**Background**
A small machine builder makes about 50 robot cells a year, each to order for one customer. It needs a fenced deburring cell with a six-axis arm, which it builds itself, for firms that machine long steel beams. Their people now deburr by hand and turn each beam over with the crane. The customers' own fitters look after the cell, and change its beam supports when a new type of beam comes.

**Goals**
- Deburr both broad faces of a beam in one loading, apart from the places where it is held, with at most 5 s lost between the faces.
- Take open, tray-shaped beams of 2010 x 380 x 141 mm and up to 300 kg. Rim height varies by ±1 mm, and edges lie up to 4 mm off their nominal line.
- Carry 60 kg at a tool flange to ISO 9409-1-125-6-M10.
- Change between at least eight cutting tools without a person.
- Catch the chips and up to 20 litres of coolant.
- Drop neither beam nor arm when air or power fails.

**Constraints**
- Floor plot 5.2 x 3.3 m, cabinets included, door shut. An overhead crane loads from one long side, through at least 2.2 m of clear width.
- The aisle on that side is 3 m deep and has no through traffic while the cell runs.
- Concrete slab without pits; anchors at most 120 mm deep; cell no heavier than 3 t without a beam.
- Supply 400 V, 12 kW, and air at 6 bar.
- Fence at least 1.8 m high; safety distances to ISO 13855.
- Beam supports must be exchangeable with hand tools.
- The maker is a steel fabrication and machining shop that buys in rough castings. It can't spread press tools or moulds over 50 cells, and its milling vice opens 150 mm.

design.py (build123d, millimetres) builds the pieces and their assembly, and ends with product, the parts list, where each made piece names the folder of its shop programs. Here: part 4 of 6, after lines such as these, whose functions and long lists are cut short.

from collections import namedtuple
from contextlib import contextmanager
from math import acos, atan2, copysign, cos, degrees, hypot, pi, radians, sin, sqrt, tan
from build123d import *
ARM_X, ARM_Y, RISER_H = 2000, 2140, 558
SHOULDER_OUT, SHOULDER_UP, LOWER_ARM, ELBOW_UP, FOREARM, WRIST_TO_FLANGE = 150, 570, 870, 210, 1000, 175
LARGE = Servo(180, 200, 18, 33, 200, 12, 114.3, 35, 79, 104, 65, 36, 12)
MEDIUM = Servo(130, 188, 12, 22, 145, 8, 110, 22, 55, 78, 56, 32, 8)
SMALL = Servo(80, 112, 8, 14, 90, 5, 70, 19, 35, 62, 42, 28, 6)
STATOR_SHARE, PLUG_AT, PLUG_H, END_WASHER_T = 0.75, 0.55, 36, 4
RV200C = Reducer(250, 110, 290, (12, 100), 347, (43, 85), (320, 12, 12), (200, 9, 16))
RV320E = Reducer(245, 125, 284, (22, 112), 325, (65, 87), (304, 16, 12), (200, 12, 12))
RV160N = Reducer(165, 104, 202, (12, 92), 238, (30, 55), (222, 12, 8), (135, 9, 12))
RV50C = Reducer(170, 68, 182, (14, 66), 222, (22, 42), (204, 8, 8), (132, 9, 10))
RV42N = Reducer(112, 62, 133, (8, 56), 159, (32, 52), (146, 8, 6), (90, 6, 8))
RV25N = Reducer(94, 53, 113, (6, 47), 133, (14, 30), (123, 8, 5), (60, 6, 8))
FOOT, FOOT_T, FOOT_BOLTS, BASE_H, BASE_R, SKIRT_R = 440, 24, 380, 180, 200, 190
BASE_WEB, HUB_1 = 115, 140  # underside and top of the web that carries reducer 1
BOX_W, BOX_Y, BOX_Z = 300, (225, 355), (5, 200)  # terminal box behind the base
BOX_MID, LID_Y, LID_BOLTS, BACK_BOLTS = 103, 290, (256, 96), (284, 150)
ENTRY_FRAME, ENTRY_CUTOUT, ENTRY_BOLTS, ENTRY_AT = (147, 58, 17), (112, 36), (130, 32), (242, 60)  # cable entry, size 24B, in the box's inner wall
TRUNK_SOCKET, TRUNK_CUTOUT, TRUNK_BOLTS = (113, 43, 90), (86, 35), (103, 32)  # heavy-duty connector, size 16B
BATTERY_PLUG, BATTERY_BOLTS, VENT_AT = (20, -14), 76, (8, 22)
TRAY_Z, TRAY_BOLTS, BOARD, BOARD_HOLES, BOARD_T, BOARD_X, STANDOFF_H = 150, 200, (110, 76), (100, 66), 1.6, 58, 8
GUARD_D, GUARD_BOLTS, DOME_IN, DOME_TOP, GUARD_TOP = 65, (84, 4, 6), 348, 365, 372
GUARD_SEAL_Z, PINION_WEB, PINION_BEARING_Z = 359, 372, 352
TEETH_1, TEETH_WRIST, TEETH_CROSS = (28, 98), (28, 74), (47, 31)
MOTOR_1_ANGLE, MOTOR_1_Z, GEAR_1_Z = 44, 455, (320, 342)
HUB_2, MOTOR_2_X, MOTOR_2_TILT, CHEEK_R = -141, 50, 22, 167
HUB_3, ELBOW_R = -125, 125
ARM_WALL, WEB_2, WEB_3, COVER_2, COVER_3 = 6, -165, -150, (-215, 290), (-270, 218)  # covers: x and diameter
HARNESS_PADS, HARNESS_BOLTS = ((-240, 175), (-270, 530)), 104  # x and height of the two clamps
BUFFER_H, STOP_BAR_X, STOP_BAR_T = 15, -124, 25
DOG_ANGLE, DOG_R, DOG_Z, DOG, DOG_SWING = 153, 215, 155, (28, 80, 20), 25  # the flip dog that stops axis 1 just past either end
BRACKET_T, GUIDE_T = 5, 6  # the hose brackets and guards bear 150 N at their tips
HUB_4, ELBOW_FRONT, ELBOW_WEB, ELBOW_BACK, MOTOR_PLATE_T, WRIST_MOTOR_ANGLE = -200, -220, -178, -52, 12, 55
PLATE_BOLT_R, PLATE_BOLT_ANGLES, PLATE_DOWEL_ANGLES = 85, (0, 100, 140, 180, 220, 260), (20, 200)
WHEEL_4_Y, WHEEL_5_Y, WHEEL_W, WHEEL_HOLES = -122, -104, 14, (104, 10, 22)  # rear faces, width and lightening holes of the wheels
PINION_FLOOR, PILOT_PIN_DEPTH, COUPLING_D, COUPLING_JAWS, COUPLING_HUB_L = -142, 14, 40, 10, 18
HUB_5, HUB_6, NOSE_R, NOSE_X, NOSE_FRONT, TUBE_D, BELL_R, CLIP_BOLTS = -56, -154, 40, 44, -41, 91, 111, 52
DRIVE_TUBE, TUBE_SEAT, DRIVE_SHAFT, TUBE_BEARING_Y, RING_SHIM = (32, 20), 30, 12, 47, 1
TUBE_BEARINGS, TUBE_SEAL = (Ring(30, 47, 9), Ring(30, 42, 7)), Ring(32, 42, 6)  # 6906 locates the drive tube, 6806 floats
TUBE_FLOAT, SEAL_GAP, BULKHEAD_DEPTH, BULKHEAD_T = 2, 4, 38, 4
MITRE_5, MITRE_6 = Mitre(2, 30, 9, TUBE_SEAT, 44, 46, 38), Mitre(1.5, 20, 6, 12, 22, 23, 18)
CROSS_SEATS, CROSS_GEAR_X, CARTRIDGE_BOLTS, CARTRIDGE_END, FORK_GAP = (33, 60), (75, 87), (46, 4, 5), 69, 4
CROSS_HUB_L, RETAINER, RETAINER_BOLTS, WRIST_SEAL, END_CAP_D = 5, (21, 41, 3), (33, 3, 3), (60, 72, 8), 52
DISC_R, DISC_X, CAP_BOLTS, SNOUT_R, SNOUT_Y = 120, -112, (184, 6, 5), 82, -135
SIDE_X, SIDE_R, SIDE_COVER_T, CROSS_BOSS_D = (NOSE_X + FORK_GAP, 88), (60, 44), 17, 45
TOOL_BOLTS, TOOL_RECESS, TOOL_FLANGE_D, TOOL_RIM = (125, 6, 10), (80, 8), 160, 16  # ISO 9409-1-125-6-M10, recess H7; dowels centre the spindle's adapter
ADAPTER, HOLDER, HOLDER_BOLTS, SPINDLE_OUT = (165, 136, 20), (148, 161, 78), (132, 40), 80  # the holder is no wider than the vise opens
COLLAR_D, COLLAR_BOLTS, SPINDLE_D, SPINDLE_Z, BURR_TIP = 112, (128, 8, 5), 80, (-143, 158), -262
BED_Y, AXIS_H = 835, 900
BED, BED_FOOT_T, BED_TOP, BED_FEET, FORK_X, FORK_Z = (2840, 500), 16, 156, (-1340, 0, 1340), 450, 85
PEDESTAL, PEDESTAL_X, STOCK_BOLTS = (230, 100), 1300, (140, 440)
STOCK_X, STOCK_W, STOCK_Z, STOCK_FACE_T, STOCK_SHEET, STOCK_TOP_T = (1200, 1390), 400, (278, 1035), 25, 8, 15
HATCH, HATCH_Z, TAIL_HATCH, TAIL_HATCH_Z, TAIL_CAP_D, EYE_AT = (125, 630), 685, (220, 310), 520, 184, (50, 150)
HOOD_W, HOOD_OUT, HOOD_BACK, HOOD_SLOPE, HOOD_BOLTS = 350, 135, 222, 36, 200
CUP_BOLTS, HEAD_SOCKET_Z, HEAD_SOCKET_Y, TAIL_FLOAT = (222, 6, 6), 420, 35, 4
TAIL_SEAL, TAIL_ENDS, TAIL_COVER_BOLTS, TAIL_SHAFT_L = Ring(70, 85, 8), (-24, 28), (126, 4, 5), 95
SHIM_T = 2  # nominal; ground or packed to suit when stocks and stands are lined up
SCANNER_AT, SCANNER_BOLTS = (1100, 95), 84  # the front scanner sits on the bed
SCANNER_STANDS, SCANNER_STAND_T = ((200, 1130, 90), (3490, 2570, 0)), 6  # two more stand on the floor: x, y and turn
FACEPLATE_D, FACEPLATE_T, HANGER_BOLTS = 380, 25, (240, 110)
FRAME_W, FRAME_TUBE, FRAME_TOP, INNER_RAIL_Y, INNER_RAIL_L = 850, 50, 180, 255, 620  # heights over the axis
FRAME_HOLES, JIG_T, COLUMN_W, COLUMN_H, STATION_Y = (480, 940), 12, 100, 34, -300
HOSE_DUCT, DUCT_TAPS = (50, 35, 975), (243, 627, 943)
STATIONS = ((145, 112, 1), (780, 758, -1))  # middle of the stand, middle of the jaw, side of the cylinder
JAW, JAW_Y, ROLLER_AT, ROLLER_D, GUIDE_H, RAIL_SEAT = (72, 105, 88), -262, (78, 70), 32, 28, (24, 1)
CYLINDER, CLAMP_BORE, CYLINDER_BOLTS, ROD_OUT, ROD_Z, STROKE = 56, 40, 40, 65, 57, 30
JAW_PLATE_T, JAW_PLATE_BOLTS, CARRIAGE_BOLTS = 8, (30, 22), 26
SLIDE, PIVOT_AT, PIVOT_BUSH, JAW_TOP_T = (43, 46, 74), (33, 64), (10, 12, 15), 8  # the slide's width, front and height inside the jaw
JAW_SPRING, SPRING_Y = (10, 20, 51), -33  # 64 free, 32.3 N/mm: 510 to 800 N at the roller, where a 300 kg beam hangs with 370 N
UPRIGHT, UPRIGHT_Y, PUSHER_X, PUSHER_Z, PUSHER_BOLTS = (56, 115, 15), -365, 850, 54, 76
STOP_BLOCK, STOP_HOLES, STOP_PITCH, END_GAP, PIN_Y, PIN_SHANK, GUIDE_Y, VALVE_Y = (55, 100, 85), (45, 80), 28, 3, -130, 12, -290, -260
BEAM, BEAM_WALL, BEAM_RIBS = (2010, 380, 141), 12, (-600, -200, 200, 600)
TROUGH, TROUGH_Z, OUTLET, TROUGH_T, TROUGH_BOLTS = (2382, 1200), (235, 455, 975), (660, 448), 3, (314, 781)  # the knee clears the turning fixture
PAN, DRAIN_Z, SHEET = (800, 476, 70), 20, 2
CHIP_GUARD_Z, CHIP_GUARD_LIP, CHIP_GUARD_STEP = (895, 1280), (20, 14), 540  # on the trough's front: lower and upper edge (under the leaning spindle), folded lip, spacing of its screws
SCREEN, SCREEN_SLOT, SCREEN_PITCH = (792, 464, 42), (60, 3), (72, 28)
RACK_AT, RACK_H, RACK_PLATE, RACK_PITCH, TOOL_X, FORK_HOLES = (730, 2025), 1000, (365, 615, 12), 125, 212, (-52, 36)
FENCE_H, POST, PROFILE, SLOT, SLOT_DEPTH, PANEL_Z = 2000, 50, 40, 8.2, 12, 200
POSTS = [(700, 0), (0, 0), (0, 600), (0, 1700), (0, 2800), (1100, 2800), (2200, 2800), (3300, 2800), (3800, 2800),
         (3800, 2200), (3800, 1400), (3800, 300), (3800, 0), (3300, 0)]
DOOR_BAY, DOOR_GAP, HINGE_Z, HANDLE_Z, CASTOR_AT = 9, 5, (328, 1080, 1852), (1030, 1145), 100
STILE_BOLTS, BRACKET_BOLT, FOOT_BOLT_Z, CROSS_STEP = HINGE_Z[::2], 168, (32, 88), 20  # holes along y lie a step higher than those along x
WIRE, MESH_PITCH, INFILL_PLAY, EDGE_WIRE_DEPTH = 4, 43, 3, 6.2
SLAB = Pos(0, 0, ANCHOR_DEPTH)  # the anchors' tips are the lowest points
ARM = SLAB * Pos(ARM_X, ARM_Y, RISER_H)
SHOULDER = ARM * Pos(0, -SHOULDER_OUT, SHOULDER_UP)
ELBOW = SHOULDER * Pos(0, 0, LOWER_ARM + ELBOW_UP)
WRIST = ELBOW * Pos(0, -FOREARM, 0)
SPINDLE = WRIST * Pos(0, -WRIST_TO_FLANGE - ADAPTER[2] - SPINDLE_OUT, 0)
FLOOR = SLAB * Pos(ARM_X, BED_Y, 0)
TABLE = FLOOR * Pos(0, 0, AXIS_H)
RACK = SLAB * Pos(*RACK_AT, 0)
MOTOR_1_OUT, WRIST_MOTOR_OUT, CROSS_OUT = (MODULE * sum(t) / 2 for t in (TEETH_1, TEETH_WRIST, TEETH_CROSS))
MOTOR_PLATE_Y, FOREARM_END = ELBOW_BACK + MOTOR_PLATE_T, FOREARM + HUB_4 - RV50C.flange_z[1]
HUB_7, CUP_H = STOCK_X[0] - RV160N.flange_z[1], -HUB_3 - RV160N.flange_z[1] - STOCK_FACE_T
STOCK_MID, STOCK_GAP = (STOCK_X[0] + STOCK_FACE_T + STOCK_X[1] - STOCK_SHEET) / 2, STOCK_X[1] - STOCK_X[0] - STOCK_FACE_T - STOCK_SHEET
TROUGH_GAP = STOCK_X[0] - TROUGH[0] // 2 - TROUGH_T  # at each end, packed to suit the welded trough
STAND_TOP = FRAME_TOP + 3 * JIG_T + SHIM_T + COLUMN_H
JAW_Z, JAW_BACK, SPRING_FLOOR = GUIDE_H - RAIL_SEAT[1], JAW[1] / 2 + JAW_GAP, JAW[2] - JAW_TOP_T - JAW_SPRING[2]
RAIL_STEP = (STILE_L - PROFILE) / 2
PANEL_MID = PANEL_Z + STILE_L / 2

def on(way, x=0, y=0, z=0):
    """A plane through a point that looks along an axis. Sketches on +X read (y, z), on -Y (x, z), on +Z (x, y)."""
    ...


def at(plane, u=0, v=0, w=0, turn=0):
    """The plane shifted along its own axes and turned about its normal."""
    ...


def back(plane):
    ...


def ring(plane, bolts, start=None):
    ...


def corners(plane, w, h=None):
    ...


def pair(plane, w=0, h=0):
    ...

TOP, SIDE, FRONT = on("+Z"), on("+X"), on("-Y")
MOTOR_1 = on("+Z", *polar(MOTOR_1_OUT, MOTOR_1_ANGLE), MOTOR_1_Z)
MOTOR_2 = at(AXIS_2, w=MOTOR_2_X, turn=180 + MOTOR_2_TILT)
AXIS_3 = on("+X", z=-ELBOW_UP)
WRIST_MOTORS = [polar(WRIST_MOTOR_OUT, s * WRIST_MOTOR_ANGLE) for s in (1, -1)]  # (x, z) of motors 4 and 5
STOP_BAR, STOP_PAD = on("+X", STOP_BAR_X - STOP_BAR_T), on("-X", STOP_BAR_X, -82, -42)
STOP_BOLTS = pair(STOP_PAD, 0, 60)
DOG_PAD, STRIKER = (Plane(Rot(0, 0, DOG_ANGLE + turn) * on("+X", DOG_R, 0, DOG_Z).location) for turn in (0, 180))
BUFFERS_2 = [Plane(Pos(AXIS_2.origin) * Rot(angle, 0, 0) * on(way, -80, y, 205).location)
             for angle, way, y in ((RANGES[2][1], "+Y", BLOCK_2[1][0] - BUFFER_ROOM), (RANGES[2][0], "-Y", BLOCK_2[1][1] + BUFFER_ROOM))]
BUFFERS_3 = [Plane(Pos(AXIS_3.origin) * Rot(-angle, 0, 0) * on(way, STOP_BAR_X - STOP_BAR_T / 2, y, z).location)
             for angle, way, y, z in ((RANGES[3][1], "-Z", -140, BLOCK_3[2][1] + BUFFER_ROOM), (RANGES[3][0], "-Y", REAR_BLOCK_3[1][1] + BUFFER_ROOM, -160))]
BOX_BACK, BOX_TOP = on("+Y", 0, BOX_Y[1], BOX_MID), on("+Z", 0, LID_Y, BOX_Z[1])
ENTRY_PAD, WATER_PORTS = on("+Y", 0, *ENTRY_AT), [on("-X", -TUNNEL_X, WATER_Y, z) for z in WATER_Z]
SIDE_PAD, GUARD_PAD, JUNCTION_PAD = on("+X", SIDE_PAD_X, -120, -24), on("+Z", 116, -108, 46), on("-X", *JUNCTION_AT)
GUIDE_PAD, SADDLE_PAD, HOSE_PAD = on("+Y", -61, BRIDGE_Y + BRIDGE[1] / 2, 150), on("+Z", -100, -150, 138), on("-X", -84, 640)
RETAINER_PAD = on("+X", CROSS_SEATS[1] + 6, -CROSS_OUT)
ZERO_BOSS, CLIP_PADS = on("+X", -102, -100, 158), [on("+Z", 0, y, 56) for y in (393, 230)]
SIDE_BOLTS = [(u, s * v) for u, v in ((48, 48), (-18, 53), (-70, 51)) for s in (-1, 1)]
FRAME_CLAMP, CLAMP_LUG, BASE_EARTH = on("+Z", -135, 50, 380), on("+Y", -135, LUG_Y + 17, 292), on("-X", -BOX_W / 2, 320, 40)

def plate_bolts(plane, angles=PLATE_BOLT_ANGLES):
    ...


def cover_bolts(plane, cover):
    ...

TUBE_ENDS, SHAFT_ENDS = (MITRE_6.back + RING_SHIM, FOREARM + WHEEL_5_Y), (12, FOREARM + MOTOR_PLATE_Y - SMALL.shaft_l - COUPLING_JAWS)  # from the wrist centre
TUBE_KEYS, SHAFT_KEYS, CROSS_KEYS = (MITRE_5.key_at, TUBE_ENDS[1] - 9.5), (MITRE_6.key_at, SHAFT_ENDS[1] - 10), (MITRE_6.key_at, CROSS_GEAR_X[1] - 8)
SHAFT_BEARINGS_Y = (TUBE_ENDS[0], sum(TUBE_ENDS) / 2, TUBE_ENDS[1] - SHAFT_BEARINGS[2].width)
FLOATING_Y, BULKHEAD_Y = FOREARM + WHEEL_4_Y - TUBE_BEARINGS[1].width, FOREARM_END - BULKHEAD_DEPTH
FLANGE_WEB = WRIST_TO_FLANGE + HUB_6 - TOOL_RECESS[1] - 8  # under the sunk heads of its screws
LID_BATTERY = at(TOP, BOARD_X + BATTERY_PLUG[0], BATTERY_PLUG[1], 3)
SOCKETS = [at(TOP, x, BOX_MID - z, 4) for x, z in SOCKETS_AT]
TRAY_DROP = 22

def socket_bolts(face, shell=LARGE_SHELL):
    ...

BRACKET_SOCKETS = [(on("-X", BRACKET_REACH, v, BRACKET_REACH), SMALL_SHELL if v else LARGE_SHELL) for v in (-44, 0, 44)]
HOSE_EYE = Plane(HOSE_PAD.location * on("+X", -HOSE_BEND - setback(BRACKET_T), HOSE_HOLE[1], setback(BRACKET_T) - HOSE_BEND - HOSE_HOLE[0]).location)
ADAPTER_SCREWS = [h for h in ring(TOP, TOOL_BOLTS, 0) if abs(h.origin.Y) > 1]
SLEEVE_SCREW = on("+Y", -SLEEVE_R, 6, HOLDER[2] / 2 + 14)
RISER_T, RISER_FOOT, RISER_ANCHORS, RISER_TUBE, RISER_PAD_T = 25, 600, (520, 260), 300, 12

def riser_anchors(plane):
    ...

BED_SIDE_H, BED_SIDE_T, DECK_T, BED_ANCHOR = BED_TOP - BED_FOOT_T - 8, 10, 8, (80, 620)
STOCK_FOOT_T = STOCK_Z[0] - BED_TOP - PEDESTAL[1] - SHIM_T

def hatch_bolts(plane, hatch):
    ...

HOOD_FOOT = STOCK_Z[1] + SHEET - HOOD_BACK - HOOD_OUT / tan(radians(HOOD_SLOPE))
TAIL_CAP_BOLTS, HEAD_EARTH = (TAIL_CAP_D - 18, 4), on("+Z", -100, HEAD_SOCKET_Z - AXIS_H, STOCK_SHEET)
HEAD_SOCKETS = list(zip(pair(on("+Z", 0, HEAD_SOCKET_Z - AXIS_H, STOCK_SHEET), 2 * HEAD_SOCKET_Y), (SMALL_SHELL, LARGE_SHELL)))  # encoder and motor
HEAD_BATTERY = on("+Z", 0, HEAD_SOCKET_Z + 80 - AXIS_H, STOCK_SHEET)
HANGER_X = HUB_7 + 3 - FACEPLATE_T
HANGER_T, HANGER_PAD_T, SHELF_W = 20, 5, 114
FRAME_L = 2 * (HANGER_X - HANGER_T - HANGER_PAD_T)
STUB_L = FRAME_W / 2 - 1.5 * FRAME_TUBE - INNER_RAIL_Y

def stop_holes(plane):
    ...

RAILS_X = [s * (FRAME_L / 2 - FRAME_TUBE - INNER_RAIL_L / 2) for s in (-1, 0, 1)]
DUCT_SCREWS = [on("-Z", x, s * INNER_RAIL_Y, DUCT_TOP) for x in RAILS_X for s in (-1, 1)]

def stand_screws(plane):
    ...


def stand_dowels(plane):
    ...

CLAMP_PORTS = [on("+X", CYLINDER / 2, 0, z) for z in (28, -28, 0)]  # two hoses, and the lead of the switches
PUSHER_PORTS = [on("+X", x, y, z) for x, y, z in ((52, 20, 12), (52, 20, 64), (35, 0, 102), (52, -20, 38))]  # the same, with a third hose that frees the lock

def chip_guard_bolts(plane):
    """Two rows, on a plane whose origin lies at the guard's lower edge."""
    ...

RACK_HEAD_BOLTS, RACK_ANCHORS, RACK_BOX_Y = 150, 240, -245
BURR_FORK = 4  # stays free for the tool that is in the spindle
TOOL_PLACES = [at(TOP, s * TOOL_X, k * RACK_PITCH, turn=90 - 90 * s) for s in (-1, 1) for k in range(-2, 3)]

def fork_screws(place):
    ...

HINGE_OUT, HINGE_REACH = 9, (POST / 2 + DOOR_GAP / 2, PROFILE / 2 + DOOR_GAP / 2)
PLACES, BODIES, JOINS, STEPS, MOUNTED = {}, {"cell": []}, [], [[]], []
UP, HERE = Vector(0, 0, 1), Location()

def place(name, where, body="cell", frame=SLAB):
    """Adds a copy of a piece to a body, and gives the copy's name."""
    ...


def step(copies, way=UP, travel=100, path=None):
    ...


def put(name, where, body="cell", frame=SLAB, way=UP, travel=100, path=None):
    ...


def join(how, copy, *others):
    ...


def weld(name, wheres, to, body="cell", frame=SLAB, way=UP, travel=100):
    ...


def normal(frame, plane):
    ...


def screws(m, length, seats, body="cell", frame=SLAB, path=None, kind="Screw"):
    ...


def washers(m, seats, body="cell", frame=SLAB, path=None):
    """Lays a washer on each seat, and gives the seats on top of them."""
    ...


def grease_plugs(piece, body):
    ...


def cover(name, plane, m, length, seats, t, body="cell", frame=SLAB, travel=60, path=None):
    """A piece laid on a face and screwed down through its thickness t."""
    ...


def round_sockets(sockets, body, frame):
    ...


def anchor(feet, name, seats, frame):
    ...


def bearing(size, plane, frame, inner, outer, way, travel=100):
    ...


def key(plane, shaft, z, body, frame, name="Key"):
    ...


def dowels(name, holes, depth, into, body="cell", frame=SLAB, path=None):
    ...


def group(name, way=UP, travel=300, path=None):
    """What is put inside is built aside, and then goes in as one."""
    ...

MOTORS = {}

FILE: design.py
def servo(axis, size, s, plane, body, frame, fitting, fitting_at=None, turn=0, support=None):
    """A motor with what it carries on its shaft, turned so that the teeth mesh. A pinion's bearing begins at support."""
    rotor, way = f"rotor {axis}", normal(frame, plane)
    with group(f"motor {axis}", way, 220):
        parts = step([place(f"{size} motor {part}", plane, body, frame) for part in ("stator", "brake", "encoder")]
                     + [place(f"{size} motor rotor", at(plane, turn=turn), rotor, frame), place(f"{size} motor ball cage", plane, rotor, frame)])
        if support and s is LARGE:
            with group("pinion and bearing", -way, 100):
                gear = put(fitting, at(plane, turn=turn), rotor, frame)
                put("Pinion spacer", plane.offset(GEAR_1_Z[1] + 1 - MOTOR_1_Z), rotor, frame, way, 150)
                rings = bearing(6910, plane.offset(support), frame, rotor, body, way, 150)
                join("press", rings[0], gear), join("press", rings[1], "Turning frame-1")
        else:
            gear = put(fitting, at(plane, w=fitting_at or 0, turn=turn), rotor, frame, -way, 100)
        join("glue", gear, parts[3])
        if support:
            tip = back(plane.offset(-s.shaft_l))
            put(f"{size} end washer", tip, rotor, frame, -way)
            screws(s.end_m, {12: 30, 6: 16}[s.end_m], [tip.offset(END_WASHER_T)], rotor, frame, [-way * 100])
        if support and s is SMALL:
            join("press", bearing(6201, plane.offset(support), frame, body, rotor, -way)[1], gear)
    screws(s.m, {12: 35, 8: 25, 5: 16}[s.m], ring(plane.offset(s.flange), (s.pcd, 4)), body, frame)
    MOTORS[axis] = dict(size=s, stator=parts[0], rotor=parts[3], body=body, plane=Plane(frame * plane.location))


def meshing(teeth, toward):
    """How a pinion that lies in the given direction from its wheel is turned."""
    return toward + 180 + (180 + toward * teeth[1]) / teeth[0]


def reducer(name, plane, frame, case, hub, extra=(), way=None, travel=150):
    parts = [place(f"{name} case", plane, case, frame), place(f"{name} hub", plane, hub, frame)] + [place(n, p, b, frame) for n, p, b in extra]
    return step(parts, way or -normal(frame, plane), travel)


def build_riser():
    with group("riser"):
        foot = put("Riser foot", Pos(0, 0, -RISER_H), frame=ARM)
        column = weld("Riser column", [Pos(0, 0, -(RISER_H + RISER_PAD_T) / 2)], [foot], frame=ARM)
        weld("Riser gusset", [Rot(0, 0, 90 * k) * on("-Y", RISER_TUBE / 2, 6, RISER_T - RISER_H).location for k in range(4)], [foot] + column, frame=ARM, travel=600)
        top = weld("Riser top", [Pos(0, 0, -RISER_T - RISER_PAD_T)], column, frame=ARM)
        weld("Riser pad", corners(TOP.offset(-RISER_PAD_T), FOOT_BOLTS), top, frame=ARM)
    anchor([foot], "Riser anchor", riser_anchors(TOP.offset(RISER_T - RISER_H)), ARM)


def build_base():
    hub = TOP.offset(HUB_1)
    with group("base and frame"):
        frame = put("Turning frame", TOP, "frame", ARM)
        grease_plugs("Turning frame", "frame")
        join("press", put("Guard tube seal", TOP.offset(GUARD_SEAL_Z), "frame", ARM, "-Z", 150), frame)
        rings = bearing(6816, TOP.offset(DOME_IN), ARM, "centre gear", "frame", "-Z", 150)
        parts = reducer("Reducer 200C", hub, ARM, "frame", "cell", [("Reducer 200C centre gear", hub, "centre gear")], travel=220)
        join("glue", rings[0], parts[2]), join("press", rings[1], frame)
        screws(12, 60, ring(back(hub.offset(RV200C.flange_z[0])), RV200C.case_bolts), "frame", ARM)
        put("Base", TOP, "cell", ARM, "-Z", 200)
        screws(16, 55, ring(on("-Z", z=BASE_WEB), RV200C.hub_bolts), "cell", ARM)
        put("Guard tube", TOP.offset(BASE_WEB), "cell", ARM, "-Z", 400)
        screws(6, 16, ring(on("-Z", z=BASE_WEB - 6), GUARD_BOLTS), "cell", ARM)
    screws(20, 60, washers(20, corners(TOP.offset(FOOT_T), FOOT_BOLTS), frame=ARM), frame=ARM)
    put("Stop dog", at(DOG_PAD, w=0.5, turn=-DOG_SWING), "stop dog", ARM, DOG_PAD.z_dir)
    put("Shoulder screw", DOG_PAD.offset(DOG[2] + 1), "cell", ARM, DOG_PAD.z_dir)
    cover("Entry frame", ENTRY_PAD, 5, 25, corners(ENTRY_PAD, *ENTRY_BOLTS), ENTRY_FRAME[2], frame=ARM, travel=150)
    step([place("Water union", port, frame=ARM) for port in WATER_PORTS], "-X", 25)
    with group("terminals", "+Y", 200):
        tray = put("Board tray", Pos(0, LID_Y, TRAY_Z) * Rot(0, 180, 0), frame=ARM)
        for nut in step([place("Clinch nut", n, "cell", ARM) for n in pair(on("-Y", 0, BOX_Y[1] - SHEET, TRAY_Z - TRAY_DROP), TRAY_BOLTS)], "-Y", 150):
            join("press", nut, tray)
        for name, board in zip(("Brake board", "Encoder board"), pair(on("+Z", 0, LID_Y, TRAY_Z - SHEET), 2 * BOARD_X)):
            for standoff in step([place("Standoff", c, "cell", ARM) for c in corners(board, *BOARD_HOLES)], "-Z", 20):
                join("press", standoff, tray)
            cover(name, board.offset(STANDOFF_H), 3, 8, corners(board.offset(STANDOFF_H), *BOARD_HOLES), BOARD_T, frame=ARM)
        put("Socket plate", BOX_BACK, frame=ARM, way="+Y")
        screws(4, 8, pair(at(BOX_BACK, 0, BOX_MID - TRAY_Z + TRAY_DROP, 4), TRAY_BOLTS), frame=ARM)
        for name, socket in zip(("Trunk socket", "Signal trunk socket", "Socket", "Media coupling"), SOCKETS):
            face = Plane(BOX_BACK.location * socket.location)
            cover(name, face, 4, 8, corners(face, *TRUNK_BOLTS) if socket in SOCKETS[:2] else socket_bolts(face), 4, frame=ARM)
    screws(6, 16, corners(BOX_BACK.offset(4), *BACK_BOLTS), frame=ARM)
    lid = cover("Box lid", BOX_TOP, 5, 12, corners(BOX_TOP, *LID_BOLTS), 3, frame=ARM)
    join("snap", put("Box vent", at(BOX_TOP, *VENT_AT, 3), frame=ARM, travel=20), lid)
    cover("Encoder battery", LID_BATTERY, 4, 8, pair(LID_BATTERY, BATTERY_BOLTS), 4, frame=ARM * BOX_TOP.location)
    servo(1, "Large", LARGE, MOTOR_1, "frame", ARM, "Axis 1 pinion", turn=meshing(TEETH_1, MOTOR_1_ANGLE), support=PINION_BEARING_Z - MOTOR_1_Z)


def build_lower_arm():
    hub = SIDE.offset(HUB_2)
    reducer("Reducer 320E", hub, SHOULDER, "frame", "lower arm")
    screws(12, 40, ring(back(hub.offset(RV320E.flange_z[0])), RV320E.case_bolts), "frame", SHOULDER)
    servo(2, "Large", LARGE, MOTOR_2, "frame", ARM, "Reducer 320E input gear", HUB_2 - MOTOR_2_X)
    for buffer in BUFFERS_2:
        put("Shoulder buffer", buffer, "frame", ARM, buffer.z_dir, 40)
    put("Lower arm", TOP, "lower arm", SHOULDER, "-X", 200)
    screws(12, 45, ring(on("-X", WEB_2), RV320E.hub_bolts), "lower arm", SHOULDER)
    cover("Shoulder cover", on("-X", COVER_2[0]), 6, 12, cover_bolts(on("-X", COVER_2[0]), COVER_2), 3, "lower arm", SHOULDER)


def fit_cross_shaft(axis, body):
    """The spacers that set both gears off the bearings, and their keys."""
    put("Mitre spacer", axis.offset(MITRE_6.back), body, WRIST, "-X")
    put("Gear spacer", axis.offset(CROSS_SEATS[1] + 6), body, WRIST, "+X")
    for z in CROSS_KEYS:
        key(axis, DRIVE_SHAFT, z, body, WRIST)


def build_drive_tube(along, inner):
    """The shaft of axis 6 runs in three sealed ball bearings inside the tube of axis 5; the two whirl at 5700 rpm, and the shaft turns at 3200."""
    front, middle, rear = (along.offset(y) for y in SHAFT_BEARINGS_Y)
    tube = put("Drive tube", along, "drive tube", WRIST)
    with group("drive shaft", "+Y", 950):
        shaft = put("Drive shaft", inner, "rotor 6", WRIST)
        with group("steady bearing", "+Y", 500):
            rings = bearing(6701, middle, WRIST, "rotor 6", "drive tube", "+Y")
            join("glue", rings[0], shaft), join("snap", put("Bearing damper", middle, "drive tube", WRIST, "+Y", 20), rings[1])
    rings = bearing(6901, front, WRIST, "rotor 6", "drive tube", "-Y")
    join("glue", rings[0], shaft), join("glue", rings[1], tube)
    join("glue", bearing(6801, rear, WRIST, "rotor 6", "drive tube", "+Y")[0], shaft)
    put("Shaft shim", inner.offset(MITRE_6.back), "rotor 6", WRIST, "-Y")
    key(inner, DRIVE_SHAFT, SHAFT_KEYS[0], "rotor 6", WRIST)
    return tube, shaft


def build_wrist():
    along, second = on("+Y"), on("+X", y=-CROSS_OUT)
    inner, hub_5, hub_6 = at(along, turn=180 / MITRE_6.teeth), on("-X", HUB_5), on("+Y", y=HUB_6)
    forearm = put("Forearm", TOP, "forearm", WRIST)
    grease_plugs("Forearm", "forearm")
    join("press", put("Tube seal", along.offset(TUBE_BEARING_Y + TUBE_BEARINGS[0].width + SEAL_GAP), "forearm", WRIST, "-Y", 150), forearm)
    rings = bearing(6906, along.offset(TUBE_BEARING_Y), WRIST, "drive tube", "forearm", "-Y", 150)
    join("press", rings[1], forearm)
    with group("bulkhead", "+Y", 100):
        bulkhead = join("glue", put("Bulkhead", along.offset(BULKHEAD_Y), "forearm", WRIST), forearm)
        join("press", put("Tube seal", back(along.offset(BULKHEAD_Y + BULKHEAD_T)), "forearm", WRIST, "+Y"), bulkhead)
    with group("drive tube", "+Y", 900):
        tube, shaft = build_drive_tube(along, inner)
    put("Wheel shim", along.offset(MITRE_5.back), "drive tube", WRIST, "-Y", 150)
    key(along, TUBE_SEAT, TUBE_KEYS[0], "drive tube", WRIST, "Tube key")
    join("glue", put("Mitre gear 30", along, "drive tube", WRIST, path=[(0, -34, 0), (-120, 0, 0)]), tube)
    join("glue", put("Mitre gear 20", inner, "rotor 6", WRIST, "-Y"), shaft)
    join("glue", rings[0], tube)
    join("press", put("End cap", along.offset(NOSE_FRONT), "forearm", WRIST, "-Y", 60), forearm)
    with group("tilting housing", "-Y", 300):
        housing = put("Tilting housing", TOP, "wrist", WRIST)
        grease_plugs("Tilting housing", "wrist")
        with group("second shaft", "+X", 120):
            shaft_2 = put("Cross shaft", second, "second shaft", WRIST)
            for x, way in zip(CROSS_SEATS, ("-X", "+X")):
                rings = bearing(6901, second.offset(x), WRIST, "second shaft", "wrist", way)
                join("glue", rings[0], shaft_2), join("press", rings[1], housing)
            fit_cross_shaft(second, "second shaft")
        cover("Bearing retainer", RETAINER_PAD, 3, 8, ring(RETAINER_PAD, RETAINER_BOLTS), RETAINER[2], "wrist", WRIST)
        join("glue", put("Mitre gear 20", second, "second shaft", WRIST, path=[(-14, 0, 0), (0, -90, 0)]), shaft_2)
    with group("cartridge", "+X", 120):
        shaft_1 = put("Cross shaft", SIDE, "cross shaft", WRIST)
        cartridge = put("Cartridge", SIDE, "forearm", WRIST, "+X")
        for x, way in zip(CROSS_SEATS, ("-X", "+X")):
            rings = bearing(6901, SIDE.offset(x), WRIST, "cross shaft", "forearm", way)
            join("glue", rings[0], shaft_1), join("press", rings[1], cartridge)
        fit_cross_shaft(SIDE, "cross shaft")
        join("glue", put("Mitre gear 20", SIDE, "cross shaft", WRIST, "-X"), shaft_1)
    screws(5, 35, ring(SIDE.offset(CARTRIDGE_END), CARTRIDGE_BOLTS), "forearm", WRIST)
    join("press", put("Wrist seal", SIDE.offset(CARTRIDGE_END - 10 - WRIST_SEAL[2]), "wrist", WRIST, "+X"), housing)
    rings = bearing(6812, SIDE.offset(CARTRIDGE_END - 10), WRIST, "forearm", "wrist", "+X")
    join("press", rings[0], cartridge), join("press", rings[1], housing)
    join("glue", put("Cross wheel", SIDE.offset(CROSS_GEAR_X[1]), "cross shaft", WRIST, "+X"), shaft_1)
    join("glue", put("Cross pinion", second.offset(CROSS_GEAR_X[1]), "second shaft", WRIST, "+X"), shaft_2)
    cover("Side cover", SIDE.offset(SIDE_X[1]), 4, 12, [at(SIDE, u, v, SIDE_X[1]) for u, v in SIDE_BOLTS], 4, "wrist", WRIST)
    for name, hub, case, output, gear, axis, body in (("Reducer 42N", hub_5, "wrist", "forearm", MITRE_5, on("-X"), "input 5"),
                                                      ("Reducer 25N", hub_6, "wrist", "flange", MITRE_6, on("-Y", y=-CROSS_OUT), "input 6")):
        axis = at(axis, turn=180 / gear.teeth)
        with group(name, axis.z_dir, 150):
            parts = reducer(name, hub, WRIST, case, output, [(f"{name} input shaft", axis, body)])
            join("glue", put(f"Mitre gear {gear.teeth}", axis, body, WRIST, -axis.z_dir), parts[2])
    screws(8, 65, ring(hub_5.offset(RV42N.length - 9), RV42N.hub_bolts), "forearm", WRIST)
    screws(6, 30, ring(hub_5.offset(RV42N.flange_z[1]), RV42N.case_bolts), "wrist", WRIST)
    cover("Wrist cap", on("-X", DISC_X), 5, 16, ring(on("-X", DISC_X), CAP_BOLTS), 6, "wrist", WRIST)
    for piece in ("Side cover", "Wrist cap"):
        grease_plugs(piece, "wrist")
    screws(5, 25, ring(back(hub_6.offset(RV25N.flange_z[0])), RV25N.case_bolts), "wrist", WRIST)
    cover("Tool flange", back(hub_6), 8, 20, ring(back(hub_6), RV25N.hub_bolts), FLANGE_WEB, "flange", WRIST)
    return tube

def build_upper_arm():
    along, hub_4, hub_3 = on("+Y"), on("-Y", y=HUB_4), AXIS_3.offset(HUB_3)
    with group("upper arm", "+X", 400):
        tube = build_wrist()
        parts = reducer("Reducer 50C", hub_4, ELBOW, "forearm", "elbow", [("Reducer 50C centre tube", hub_4, "centre tube")], travel=250)
        screws(8, 35, ring(back(hub_4.offset(RV50C.flange_z[0])), RV50C.case_bolts), "forearm", ELBOW)
        housing = put("Elbow housing", TOP, "elbow", ELBOW, "+Y", 250)
        screws(10, 40, ring(along.offset(ELBOW_WEB), RV50C.hub_bolts), "elbow", ELBOW)
        join("glue", bearing(6806, along.offset(FLOATING_Y), WRIST, "drive tube", "centre tube", "+Y", 300)[0], tube)  # its outer ring slides as the forearm warms
        join("glue", put("Axis 4 wheel", along.offset(WHEEL_4_Y), "centre tube", ELBOW, path=[(0, 110, 0), UP * 300]), parts[2])
        put("Wheel shim", along.offset(WHEEL_4_Y), "drive tube", ELBOW, "+Y")
        key(along, TUBE_SEAT, TUBE_KEYS[1], "drive tube", WRIST, "Tube key")
        join("glue", put("Axis 5 wheel", along.offset(WHEEL_5_Y), "drive tube", ELBOW, path=[(0, 80, 0), UP * 300]), tube)
        inner = at(along, turn=180 / MITRE_6.teeth)
        put("Shaft shim", inner.offset(TUBE_ENDS[1]), "rotor 6", WRIST, "+Y")
        key(inner, DRIVE_SHAFT, SHAFT_KEYS[1], "rotor 6", WRIST, "Long key")
        join("glue", put("Coupling hub", inner.offset(SHAFT_ENDS[1]), "rotor 6", WRIST, "+Y"), "Drive shaft-1")
        put("Coupling spider", inner.offset(SHAFT_ENDS[1]), "rotor 6", WRIST, "+Y")
        for name, (x, z) in zip(("Short pilot pin", "Long pilot pin"), WRIST_MOTORS):
            dowels(name, [on("+Y", x, PINION_FLOOR, z)], PILOT_PIN_DEPTH, housing, "elbow", ELBOW)
        dowels("Plate dowel", plate_bolts(along.offset(ELBOW_BACK), PLATE_DOWEL_ANGLES), 12, housing, "elbow", ELBOW)
        cover("Motor plate", along.offset(ELBOW_BACK), 6, 25, plate_bolts(along.offset(ELBOW_BACK)), MOTOR_PLATE_T, "elbow", ELBOW, path=[(0, 10, 0), UP * 400])
        for piece in ("Elbow housing", "Motor plate"):
            grease_plugs(piece, "elbow")
        face = along.offset(MOTOR_PLATE_Y)
        for axis, (x, z), plugs, wheel in zip((4, 5), WRIST_MOTORS, (90, -90), (WHEEL_4_Y, WHEEL_5_Y)):
            servo(axis, "Small", SMALL, at(face, x, -z, turn=plugs), "elbow", ELBOW, f"Axis {axis} pinion",
                  turn=meshing(TEETH_WRIST, degrees(atan2(-z, x))) - plugs, support=wheel - WHEEL_W - 1 - MOTOR_PLATE_Y)
        servo(6, "Small", SMALL, at(face, turn=90), "elbow", ELBOW, "Coupling", turn=180 / MITRE_6.teeth - 90)  # its jaws plug into the spider
        reducer("Reducer 160N", hub_3, ELBOW, "elbow", "lower arm")
        screws(8, 40, ring(back(hub_3.offset(RV160N.flange_z[0])), RV160N.case_bolts), "elbow", ELBOW)
        servo(3, "Medium", MEDIUM, at(AXIS_3, turn=-90), "elbow", ELBOW, "Reducer 160N input gear", HUB_3)
        put("Stop bar", STOP_BAR, "elbow", ELBOW, "-X")
        step([place("Shoulder screw", bolt.offset(STOP_BAR_T), "elbow", ELBOW) for bolt in STOP_BOLTS], "-X", 70)
        for buffer in BUFFERS_3:
            put("Elbow buffer", buffer, "elbow", ELBOW, buffer.z_dir, 40)
    screws(12, 45, ring(back(AXIS_3.offset(WEB_3)), RV160N.hub_bolts), "lower arm", ELBOW)
    lid = back(AXIS_3.offset(COVER_3[0]))
    cover("Elbow cover", lid, 6, 12, cover_bolts(lid, COVER_3), 3, "lower arm", ELBOW)


def build_dress():
    put("Harness bracket", FRAME_CLAMP.offset(-GUIDE_T), "frame", ARM, "+Y", 200)
    screws(6, 16, pair(CLAMP_LUG.offset(GUIDE_T), 24), "frame", ARM)
    cover("Harness clamp", at(FRAME_CLAMP, turn=90), 6, 40, pair(FRAME_CLAMP, 0, HARNESS_BOLTS), 34, "frame", ARM)
    for x, z in HARNESS_PADS:
        put("Harness clamp", on("-X", x, 0, z), "lower arm", SHOULDER, "-X")
        cover("Harness guard", on("-X", x - 34, 0, z), 6, 45, pair(on("-X", x - 34, 0, z), HARNESS_BOLTS), 3, "lower arm", SHOULDER)
    cover("Connector bracket", SIDE_PAD, 6, 16, pair(SIDE_PAD, 0, 60), BRACKET_T, "elbow", ELBOW)
    round_sockets(BRACKET_SOCKETS, "elbow", ELBOW * SIDE_PAD.location)
    cover("Motor guard", GUARD_PAD, 5, 16, pair(GUARD_PAD, 0, 36), BRACKET_T, "elbow", ELBOW, path=[UP, (0, 300, 0)])
    cover("Hose saddle", SADDLE_PAD, 5, 16, pair(SADDLE_PAD, 0, 36), BRACKET_T, "elbow", ELBOW)
    cover("Hose guide", GUIDE_PAD, 5, 16, pair(at(GUIDE_PAD, v=8), 0, 16), GUIDE_T, "elbow", ELBOW)
    cover("Junction box", JUNCTION_PAD, 6, 16, pair(JUNCTION_PAD, 64, 64), 6, "elbow", ELBOW)
    bracket = cover("Hose bracket", HOSE_PAD, 6, 16, pair(HOSE_PAD, 0, 26), BRACKET_T, "forearm", WRIST)
    join("snap", put("Hose grommet", HOSE_EYE, "forearm", WRIST, "-Y", 30), bracket)
    for saddle in CLIP_PADS:
        cover("Hose clip", saddle, 8, 16, pair(saddle, CLIP_BOLTS), 6, "forearm", WRIST)


def build_spindle():
    face = on("-Y", y=-WRIST_TO_FLANGE)
    for dowel in step([place("Flange dowel", d.offset(-10), "flange", WRIST) for d in ring(face, (TOOL_BOLTS[0], 2), 30)], "-Y", 40):
        join("press", dowel, "Tool flange-1")  # m6 in H7 is a transition fit, and the adapter shuts the dowel in
    with group("spindle mount", "-Y", 100):
        put("Spindle holder", TOP, "flange", SPINDLE)
        put("Adapter plate", face, "flange", WRIST, "+Y")
        screws(8, 25, corners(back(face.offset(9)), *HOLDER_BOLTS), "flange", WRIST)
    screws(10, 25, [Plane(face.location * s.offset(ADAPTER[2] - 10).location) for s in ADAPTER_SCREWS], "flange", WRIST)
    _, sleeve = step([place("Floating collar", TOP, "flange", SPINDLE), place("Floating sleeve", TOP, "float", SPINDLE)], UP, 150)
    screws(5, 16, ring(TOP.offset(HOLDER[2] / 2 + 6), COLLAR_BOLTS), "flange", SPINDLE)
    body, shaft = step([place("Spindle body", TOP, "float", SPINDLE), place("Spindle shaft", TOP, "spindle", SPINDLE)], UP, 300)
    screws(4, 16, [SLEEVE_SCREW], "float", SPINDLE)
    join("clamp", sleeve, body)
    join("press", put("Burr tool", TOP.offset(SPINDLE_Z[0] - 4), "spindle", SPINDLE, "-Z", 60), shaft)


def build_bed():
    middle = BED_FOOT_T + BED_SIDE_H / 2
    with group("bed"):
        side = [put("Bed side", on("-Y", 0, BED[1] / 2, middle), frame=FLOOR)]
        inner = weld("Bed rib", [on("+X", x - BED_SIDE_T / 2, 0, middle) for x in (-1415, -1190, 0, 1190, 1415)], side, frame=FLOOR)
        inner += weld("Fork tube", [on("-Y", s * FORK_X, 0, FORK_Z) for s in (-1, 1)], side, frame=FLOOR)
        side += weld("Bed side", [on("-Y", 0, BED_SIDE_T - BED[1] / 2, middle)], inner, frame=FLOOR, way="-Y")
        feet = weld("Bed foot", [Pos(x, 0, 0) for x in BED_FEET], side, frame=FLOOR, way="-Z")
        deck = weld("Bed deck", [Pos(0, 0, BED_TOP - DECK_T)], side, frame=FLOOR)
        for x in (-PEDESTAL_X, PEDESTAL_X):
            pedestal = weld("Pedestal", [on("-Y", x, 0, BED_TOP + PEDESTAL[1] / 2)], deck, frame=FLOOR)
            for way in ("-Y", "+Y"):
                weld("Pedestal cap", [on(way, x, 0, BED_TOP + PEDESTAL[1] / 2).offset(BED[1] / 2 - 10)], pedestal, frame=FLOOR, way=way)
        weld("Pan guide", [on("-Y", s * (PAN[0] / 2 + 28), 0, BED_TOP + 25) for s in (-1, 1)], deck, frame=FLOOR)
    anchor(feet, "Floor anchor", [a for x in BED_FEET for a in pair(on("+Z", x, 0, BED_FOOT_T), *BED_ANCHOR)], FLOOR)
    drain = on("-Y", 0, -PAN[1] / 2, BED_TOP + DRAIN_Z)
    with group("liquid trough"):
        pan = join("rests", put("Liquid trough", TOP.offset(BED_TOP), frame=FLOOR), *deck)
        for s in (-1, 1):
            weld("Pan end", [on("+X", s * (PAN[0] - SHEET) / 2 - SHEET / 2, 0, BED_TOP)], [pan], frame=FLOOR, way=(s, 0, 0))
        weld("Drain socket", [drain], [pan], frame=FLOOR, way="-Y")
        step([place("Drain valve", drain.offset(22), "cell", FLOOR), place("Drain lever", drain.offset(22), "drain lever", FLOOR)], "-Y", 40)
        join("rests", put("Chip screen", on("-Z", z=BED_TOP + SHEET + SCREEN[2]), frame=FLOOR), pan)


def build_stock(s, name, back_plate):
    """s is -1 for the headstock and 1 for the tailstock."""
    face, rear = (Plane((s * x, 0, AXIS_H), (0, k, 0), (k, 0, 0)) for x, k in ((STOCK_X[0] + STOCK_FACE_T, -s), (STOCK_X[1] - STOCK_SHEET, s)))
    front = on("-Y", s * STOCK_MID, STOCK_SHEET - STOCK_W / 2, HATCH_Z)
    sole = on("+Z", s * PEDESTAL_X, 0, STOCK_Z[0])
    put("Stock shim", sole.offset(-STOCK_FOOT_T - SHIM_T), frame=FLOOR)
    with group(name):
        foot = put("Stock foot", sole.offset(-STOCK_FOOT_T), frame=FLOOR)
        walls = weld("Stock face", [face], [foot], frame=FLOOR) + weld(back_plate, [rear], [foot], frame=FLOOR)
        weld("Stock front", [front], walls, frame=FLOOR, way="-Y")
        weld("Stock rear", [front.offset(STOCK_SHEET - STOCK_W)], walls, frame=FLOOR, way="+Y")
        weld("Stock top", [Pos(s * STOCK_MID, 0, STOCK_Z[1] - STOCK_TOP_T)], walls, frame=FLOOR)
    screws(12, 35, corners(sole, *STOCK_BOLTS), frame=FLOOR)
    dowels("Stock dowel", pair(sole, 0, STOCK_BOLTS[1]), 40, f"Pedestal-{1 + (s > 0)}", frame=FLOOR)
    step([place("Eye bolt", e, "cell", FLOOR) for e in pair(on("+Z", s * STOCK_MID, 0, STOCK_Z[1]), 2 * EYE_AT[0], -2 * EYE_AT[1])])
    cover("Side hatch", front.offset(STOCK_SHEET), 6, 12, hatch_bolts(front.offset(STOCK_SHEET), HATCH), 3, frame=FLOOR)
    return face.offset(STOCK_FACE_T), rear.offset(STOCK_SHEET)


def build_tail_bearing(face):
    stub, rear = back(face.offset(RV160N.flange_z[1])), back(face.offset(TAIL_ENDS[0]))
    with group("tail bearing", "-X", 150):
        housing = put("Tail housing", face, frame=FLOOR)
        join("press", put("Tail seal", face.offset(TAIL_ENDS[1] - TAIL_SEAL.width), frame=FLOOR, way="-X"), housing)
        shaft = put("Tail shaft", stub, "fixture", FLOOR, "-X")
        join("press", bearing(2212, face.offset(-14), FLOOR, "fixture", "cell", "+X")[0], shaft)
        lid = cover("Tail cover", rear, 5, 16, ring(rear, TAIL_COVER_BOLTS), WRIST_SEAL[2], frame=FLOOR)
        join("press", put("Wrist seal", rear, frame=FLOOR, way="+X"), lid)
        grease_plugs("Tail cover", "cell")
    screws(8, 30, ring(face.offset(14 + TAIL_FLOAT), RV160N.case_bolts)[::2], frame=FLOOR, path=[(-150, 0, 0), UP * 400])
    step([place(f"Air union {part}", stub.offset(TAIL_SHAFT_L), body, FLOOR) for part, body in (("stem", "fixture"), ("body", "cell"))], "+X", 220)


def build_positioner():
    (head, head_back), (tail, tail_back) = build_stock(-1, "headstock", "Head back"), build_stock(1, "tailstock", "Tail back")
    with group("chip trough", UP, 900):
        front = [put("Trough front", on("-Y", 0, -TROUGH[1] / 2, TROUGH_Z[1]), frame=FLOOR)]
        ends = [weld("Trough end", [Rot(0, 0, 90 * s) * on("-Y", 0, -TROUGH[0] / 2, TROUGH_Z[1]).location], front, frame=FLOOR, way=(s, 0, 0))[0] for s in (-1, 1)]
        weld("Trough side", [Rot(0, 0, 180) * on("-Y", 0, -TROUGH[1] / 2, TROUGH_Z[1]).location], ends, frame=FLOOR, way="+Y")
    for face in (head, tail):
        bolts = pair(at(face, 0, TROUGH_BOLTS[1] - AXIS_H), TROUGH_BOLTS[0])
        for w in range(0, TROUGH_GAP, SHIM_T):
            step([place("Trough packer", bolt.offset(w), frame=FLOOR) for bolt in bolts], UP, 300)
        screws(8, 25, washers(8, [bolt.offset(TROUGH_GAP + TROUGH_T) for bolt in bolts], frame=FLOOR), frame=FLOOR)
    wall = on("-Y", 0, -TROUGH[1] / 2 - TROUGH_T, CHIP_GUARD_Z[0])
    cover("Chip guard", wall, 5, 12, chip_guard_bolts(wall), SHEET, frame=FLOOR)
    hub = back(head.offset(RV160N.flange_z[1]))
    reducer("Reducer 160N", hub, FLOOR, "cell", "fixture")
    screws(8, 40, ring(back(hub.offset(RV160N.flange_z[0])), RV160N.case_bolts), frame=FLOOR, path=[(150, 0, 0), UP * 400])
    cup = back(head.offset(-STOCK_FACE_T))
    with group("motor cup", "-X", 250):
        put("Motor cup", cup, frame=FLOOR)
        grease_plugs("Motor cup", "cell")
    screws(6, 55, ring(cup.offset(CUP_H), CUP_BOLTS, 0), frame=FLOOR)
    servo(7, "Medium", MEDIUM, hub.offset(-HUB_3), "cell", FLOOR, "Reducer 160N input gear", HUB_3)
    round_sockets(HEAD_SOCKETS, "cell", PLACES["Head back"][0])
    cover("Encoder battery", HEAD_BATTERY, 4, 8, pair(HEAD_BATTERY, BATTERY_BOLTS), 4, frame=PLACES["Head back"][0])
    corner = Vector(-STOCK_X[1] - HOOD_OUT, 0, STOCK_Z[1] + SHEET)
    with group("hood", "-X", 200):
        hood = [put("Hood", Plane(corner, (0, 0, -1), (1, 0, 0)), frame=FLOOR)]
        for y, way in ((HOOD_W / 2, "+Y"), (SHEET - HOOD_W / 2, "-Y")):
            weld("Hood side", [Plane(corner + (0, y, 0), (0, 0, -1), (0, -1, 0))], hood, frame=FLOOR, way=way)
    screws(6, 12, pair(on("+Z", STOCK_SHEET + 12 - STOCK_X[1], 0, corner.Z), 0, HOOD_BOLTS), frame=FLOOR)
    screws(6, 12, pair(at(head_back, 0, HOOD_FOOT - 16 - AXIS_H, SHEET), HOOD_BOLTS), frame=FLOOR)
    build_tail_bearing(tail)
    cap = cover("Tail cap", tail_back, 6, 12, ring(tail_back, TAIL_CAP_BOLTS), 3, frame=FLOOR)
    join("snap", put("Cap grommet", tail_back, frame=FLOOR, way="+X", travel=30), cap)
    hatch = at(tail_back, 0, TAIL_HATCH_Z - AXIS_H)
    cover("Tail hatch", hatch, 6, 12, hatch_bolts(hatch, TAIL_HATCH), 3, frame=FLOOR)
    for face in (head, tail):
        disc_at = face.offset(RV160N.flange_z[1] - 3)
        cover("Faceplate", disc_at, 12, 30, ring(disc_at, RV160N.hub_bolts), FACEPLATE_T - 13, "fixture", FLOOR)


CLAMPS, ROCKERS, PUSHERS, PADS = [], [], [], []
HALVES = (TABLE, TABLE * Rot(0, 0, 180))  # the fixture's front half, and the same turned round


def build_frame():
    mid, f = FRAME_TOP - FRAME_TUBE / 2, "fixture"
    side_at, end_at = Plane((0, (FRAME_TUBE - FRAME_W) / 2, mid), (0, 1, 0), (1, 0, 0)), Plane(((FRAME_L - FRAME_TUBE) / 2, 0, mid), (-1, 0, 0), (0, -1, 0))
    sides = [put("Frame side", side_at, f, TABLE)]
    ends = [weld("Frame end", [end_at], sides, f, half)[0] for half in HALVES]
    sides += weld("Frame side", [side_at], ends, f, HALVES[1])
    for half, side, end in zip(HALVES, sides, ends):
        for x, away in zip(RAILS_X, (-1, 0, 1)):
            stub_y = -INNER_RAIL_Y - (FRAME_TUBE / 2 + STUB_L) / 2
            places = [Plane((x + s * (INNER_RAIL_L - FRAME_TUBE) / 2, stub_y, mid), (-s, 0, 0), (0, 1, 0)) for s in (-1, 1) if s != away]
            stubs = weld("Frame stub", places, [side], f, half)
            rail_at = Plane((x + away * FRAME_TUBE / 4, -INNER_RAIL_Y, mid), (0, -1, 0), (-away or 1, 0, 0))
            rail = weld("Inner rail" if away else "Middle rail", [rail_at], stubs + ([ends[(x > 0) != (half is TABLE)]] if away else []), f, half)
            weld("Frame strap", [Pos(x, -INNER_RAIL_Y - (FRAME_TUBE + STUB_L) / 2, FRAME_TOP - FRAME_TUBE - JIG_T)], [side] + rail, f, half, "-Z")
            stations = [s * middle for middle, _, _ in STATIONS for s in (-1, 1) if abs(s * middle - x) < INNER_RAIL_L / 2]
            PADS.extend(weld("Station pad", [Pos(u, STATION_Y, FRAME_TOP) for u in stations], [side] + rail, f, half))
        hanger = weld("Hanger", [on("+X", FRAME_L / 2)], [end], f, half, normal(half, SIDE))
        weld("Hanger pad", [at(p, turn=90) for p in pair(on("+X", FRAME_L / 2 + HANGER_T), HANGER_BOLTS[0])], hanger, f, half, normal(half, SIDE))
        weld("Hanger gusset", [Plane((FRAME_L / 2, y - JIG_T / 2, FRAME_TOP - FRAME_TUBE), (-1, 0, 0), (0, 1, 0)) for y in (-70, 70)], hanger + [end], f, half, "-Z", 300)
        weld("Shelf", [Pos(HANGER_X - SHELF_W / 2, 0, STAND_TOP - JIG_T) * Rot(0, 0, 90)], hanger, f, half)


def stop_block(plane, frame):
    cover("Stop block", plane, 8, 80, stop_holes(plane), STOP_BLOCK[2] - 15, "fixture", frame)


def build_jaw(frame, body):
    rocker, across = f"rocker {len(ROCKERS) + 1}", normal(frame, SIDE)
    pivot, pin, floor = on("+X", 0, *PIVOT_AT), on("+X", 0, *ROLLER_AT), on("+Z", 0, SPRING_Y, SPRING_FLOOR)
    block_ = put("Jaw slide", TOP, body, frame)
    for face in (pivot, back(pivot)):  # the bushes stand out, and guide the jaw sideways
        join("press", put("Pivot bush", face.offset(SLIDE[0] / 2 + 0.35 - PIVOT_BUSH[2]), body, frame, normal(frame, face), 30), block_)
    spring, jaw = put("Jaw spring", floor, body, frame), put("Jaw", TOP, rocker, frame, UP, 120)
    join("press", put("Pivot pin", pivot.offset(-35), rocker, frame, across), jaw)
    put("Roller", pin.offset(-17.5), rocker, frame)
    join("press", put("Roller pin", pin.offset(-35), rocker, frame, across), jaw)
    ends = [[b, list((frame * floor.offset(w).location).position)] for b, w in ((body, 0), (rocker, JAW_SPRING[2]))]
    ROCKERS.append(dict(body=rocker, on=body, jaw=jaw, plane=Plane(frame * pivot.location), spring={"copy": spring, "from": ends[0], "to": ends[1]}))


def build_station(half, station, s):
    middle, jaw_x, side = (s * v for v in STATIONS[station])
    f, body, rod_x = "fixture", f"jaw {len(CLAMPS) + 1}", jaw_x + side * ROD_OUT
    seat_, pushes, outward = on("+Z", middle, STATION_Y, FRAME_TOP + JIG_T), station and half is not TABLE, normal(half, FRONT)
    base = seat_.offset(SHIM_T)
    dowels("Flange dowel", stand_dowels(seat_), 10, PADS[4 * (half is not TABLE) + (2 + station if s > 0 else 1 - station)], f, half)
    put("Stand shim", seat_, f, half)
    with group(f"stand {len(CLAMPS) + 1}"):
        foot = [put("Stand foot", base, f, half)]
        column = weld("Stand column", [base.offset(JIG_T + COLUMN_H / 2)], foot, f, half)
        weld("Stand gusset", [at(base, turn=90 * k).location * on("-Y", COLUMN_W / 2, 4, JIG_T).location for k in range(4)], foot, f, half)
        table = weld(("Short table", "Long table")[station], [at(base, w=JIG_T + COLUMN_H, turn=90 - 90 * s)], column, f, half)
        hand = s if pushes else 1
        weld("Pusher plate" if pushes else "Upright", [Plane((rod_x, UPRIGHT_Y - UPRIGHT[2] * (hand < 0), STAND_TOP), (hand, 0, 0), (0, -hand, 0))], table, f, half)
    screws(10, 25, [back(hole) for hole in stand_screws(seat_.offset(-JIG_T))], f, half, [UP * -100, outward * 160, UP * 500])
    rail, jaw = on("+Z", jaw_x, GUIDE_Y, STAND_TOP - RAIL_SEAT[1]), on("+Z", jaw_x, JAW_Y, STAND_TOP + JAW_Z)
    axis = at(on("-Y", rod_x, JAW_Y, jaw.origin.Z + ROD_Z), turn=90 - 90 * side)
    cover("Guide rail", rail, 4, 20, pair(rail, 0, 120), 10, f, half)
    put("Guide carriage", jaw.offset(-GUIDE_H), body, half, -outward)
    with group(body):
        build_jaw(half * jaw.location, body)
        face = at(axis, -ROD_OUT, 0, JAW_BACK)
        ROCKERS[-1]["plate"] = cover("Jaw plate", face, 6, 20, corners(face, *JAW_PLATE_BOLTS), JAW_PLATE_T, body, half)
        unit = step([place("Clamp cylinder", axis, body, half), place("Clamp rod", axis, f, half)], -outward)
        screws(6, 20, corners(axis.offset(JAW_BACK + JAW_PLATE_T), CYLINDER_BOLTS), body, half)
    screws(4, 30, corners(jaw.offset(25), CARRIAGE_BOLTS), body, half, [UP * 110])
    sunk = 0 if pushes else 10
    screws(10, 30 - sunk, [axis.offset(JAW_Y - UPRIGHT_Y + UPRIGHT[2] - sunk)], f, half)
    CLAMPS.append(dict(body=body, unit=unit, plane=Plane(half * axis.location), ports=CLAMP_PORTS, tap=DUCT_TAPS[station]))
    if pushes:
        axis, body = at(on("+Y", s * PUSHER_X, UPRIGHT_Y, STAND_TOP + PUSHER_Z), turn=90 - 90 * s), f"pusher {len(PUSHERS) + 1}"
        unit = step([place("Pusher cylinder", axis, f, half), place("Pusher rod", axis, body, half)], UP, 150)
        screws(8, 30, corners(back(axis.offset(-UPRIGHT[2])), PUSHER_BOLTS), f, half)
        PUSHERS.append(dict(body=body, unit=unit, plane=Plane(half * axis.location), ports=PUSHER_PORTS, tap=DUCT_TAPS[2]))
    elif station:
        stop_block(on("+Z", s * (PUSHER_X + 10), -BEAM[1] / 2, STAND_TOP), half)


VALVES = on("-Z", (FRAME_L - FRAME_TUBE) / 2, VALVE_Y, FRAME_TOP - FRAME_TUBE)


def build_fixture():
    with group("fixture frame", UP, 500):
        build_frame()
        cover("Valve block", VALVES, 5, 20, pair(VALVES, 0, 120), 12, "fixture", TABLE)
        put("Hose duct", TOP, "fixture", TABLE, "-Z", 250)
        screws(5, 12, [screw.offset(1) for screw in DUCT_SCREWS], "fixture", TABLE)
    for half, faceplate in zip(HALVES, ("Faceplate-2", "Faceplate-1")):
        way_in = [normal(half, SIDE) * -260, UP * 500]
        screws(16, 45, corners(on("-X", FRAME_L / 2), *HANGER_BOLTS), "fixture", half, way_in)
        dowels("Stock dowel", pair(on("-X", FRAME_L / 2), HANGER_BOLTS[0]), 40, faceplate, "fixture", half, way_in)
        stop_block(at(on("+Z", BEAM[0] / 2 + END_GAP, 0, STAND_TOP), turn=90), half)
        for station in (0, 1):
            for s in (-1, 1):
                build_station(half, station, s)
    for under in pair(on("+Z", 0, PIN_Y, FRAME_TOP), 2 * STATIONS[1][0]):
        put("Locating pin", under, "fixture", TABLE)
        way_in = [UP * -40, (0, -PIN_Y, 0), UP * 500]
        put("Small end washer", back(under), "fixture", TABLE, path=way_in)
        screws(6, 16, [back(under).offset(END_WASHER_T)], "fixture", TABLE, way_in)
    put("Beam", TOP.offset(FRAME_TOP + JIG_T), "fixture", TABLE, UP, 250)
    STEPS[-1][-1]["aside"] = {copy: list(c["plane"].z_dir * STROKE) for c, r in zip(CLAMPS, ROCKERS) for copy in BODIES[c["body"]] + BODIES[r["body"]]}


def build_rack():
    under = RACK_H - RACK_PLATE[2]
    with group("rack stand"):
        foot = [put("Rack foot", TOP, frame=RACK)]
        column = weld("Rack column", [TOP.offset((under - JIG_T + BED_FOOT_T) / 2)], foot, frame=RACK)
        weld("Rack head", [TOP.offset(under - JIG_T)], column, frame=RACK)
    anchor(foot, "Floor anchor", corners(TOP.offset(BED_FOOT_T), RACK_ANCHORS), RACK)
    put("Rack plate", TOP.offset(under), frame=RACK)
    screws(8, 25, washers(8, corners(on("-Z", z=under - JIG_T), RACK_HEAD_BOLTS), frame=RACK), frame=RACK)
    put("Rack box", on("+Z", 0, RACK_BOX_Y, under), frame=RACK, way="-Z")
    screws(8, 25, pair(on("+Z", 0, RACK_BOX_Y, RACK_H), 72), frame=RACK)
    forks = step([place("Tool fork", t.offset(RACK_H), "cell", RACK) for t in TOOL_PLACES])
    screws(6, 20, washers(6, [s for t in TOOL_PLACES for s in fork_screws(t.offset(RACK_H + 10))], frame=RACK), frame=RACK)
    for k, (fork, t) in enumerate(zip(forks, TOOL_PLACES)):
        if k != BURR_FORK:
            join("snap", put("Brush tool", t.offset(RACK_H + 15), frame=RACK, way=t.x_dir), fork)


def bay_frame(k):
    """The middle of bay k at half height, with x along the fence, and the bay's width."""
    a, b = Vector(POSTS[k]), Vector(POSTS[k + 1])
    return SLAB * Plane((a + b) / 2 + UP * PANEL_MID, b - a, UP).location, round((b - a).length)


def build_panel(frame, length, stile, rail, infill, infill_at, body="cell", flip=0):
    rails = []
    for turn in (0, 180):
        side = frame * Rot(0, 0, turn)
        upright = put(stile, Pos((length + PROFILE) / 2, 0, 0) * Rot(flip, 0, 0), body, side, normal(side, SIDE))
        rails = rails or step([place(rail, on("+X", z=k * RAIL_STEP), body, frame) for k in (-1, 0, 1)], -normal(side, SIDE))
        screws(6, 40, [on("+X", length / 2 + PROFILE - SLOT_DEPTH, 0, k * RAIL_STEP) for k in (-1, 0, 1)], body, side)
        for z, above in zip((-RAIL_STEP / 2, RAIL_STEP / 2), rails[1:]) if turn == 0 else ():  # the infill slides in from the open side; foam takes up its play
            join("glue", put("Foam pad", on("-X", length / 2 + SLOT_DEPTH, 0, z), body, frame, -normal(side, SIDE)), upright)
            roof = at(on("-Z", z=z + (RAIL_STEP - PROFILE) / 2 + SLOT_DEPTH), turn=90)
            join("glue", put("Foam pad", roof, body, frame, path=[UP * -30, normal(side, FRONT) * 100]), above)
            put(infill, Pos(-INFILL_PLAY / 2, 0, z - INFILL_PLAY / 2) * infill_at, body, frame, -normal(side, SIDE), length + 40)


FENCE_EARTH = on("+X", POST / 2, POSTS[3][1], BRACKET_BOLT)
STOP_BUTTONS = [on("-X", x - POST / 2, y, HINGE_Z[1]) for x, y in (POSTS[-1], POSTS[DOOR_BAY + 1])]  # at the loading opening, and inside the door

SCANNER_PLACES = [Pos(x, y) * Rot(0, 0, turn) for x, y, turn in ((ARM_X + SCANNER_AT[0], BED_Y - BED[1] / 2, 0), *SCANNER_STANDS)]
SCANNERS = [Plane(spot * on("-Y", z=SCANNER_AT[1]).location) for spot in SCANNER_PLACES]
SCANNER_PLUGS = [at(scanner, 35, 25, 12).origin for scanner in SCANNERS]
HINGE_AT = Vector(POSTS[DOOR_BAY + 1]) + (POST / 2 + HINGE_OUT, HINGE_REACH[0], 0)
CASTOR = Vector(POSTS[DOOR_BAY]) + ((POST - PROFILE) / 2, -POST / 2 - DOOR_GAP - PROFILE - CASTOR_AT, PANEL_Z)
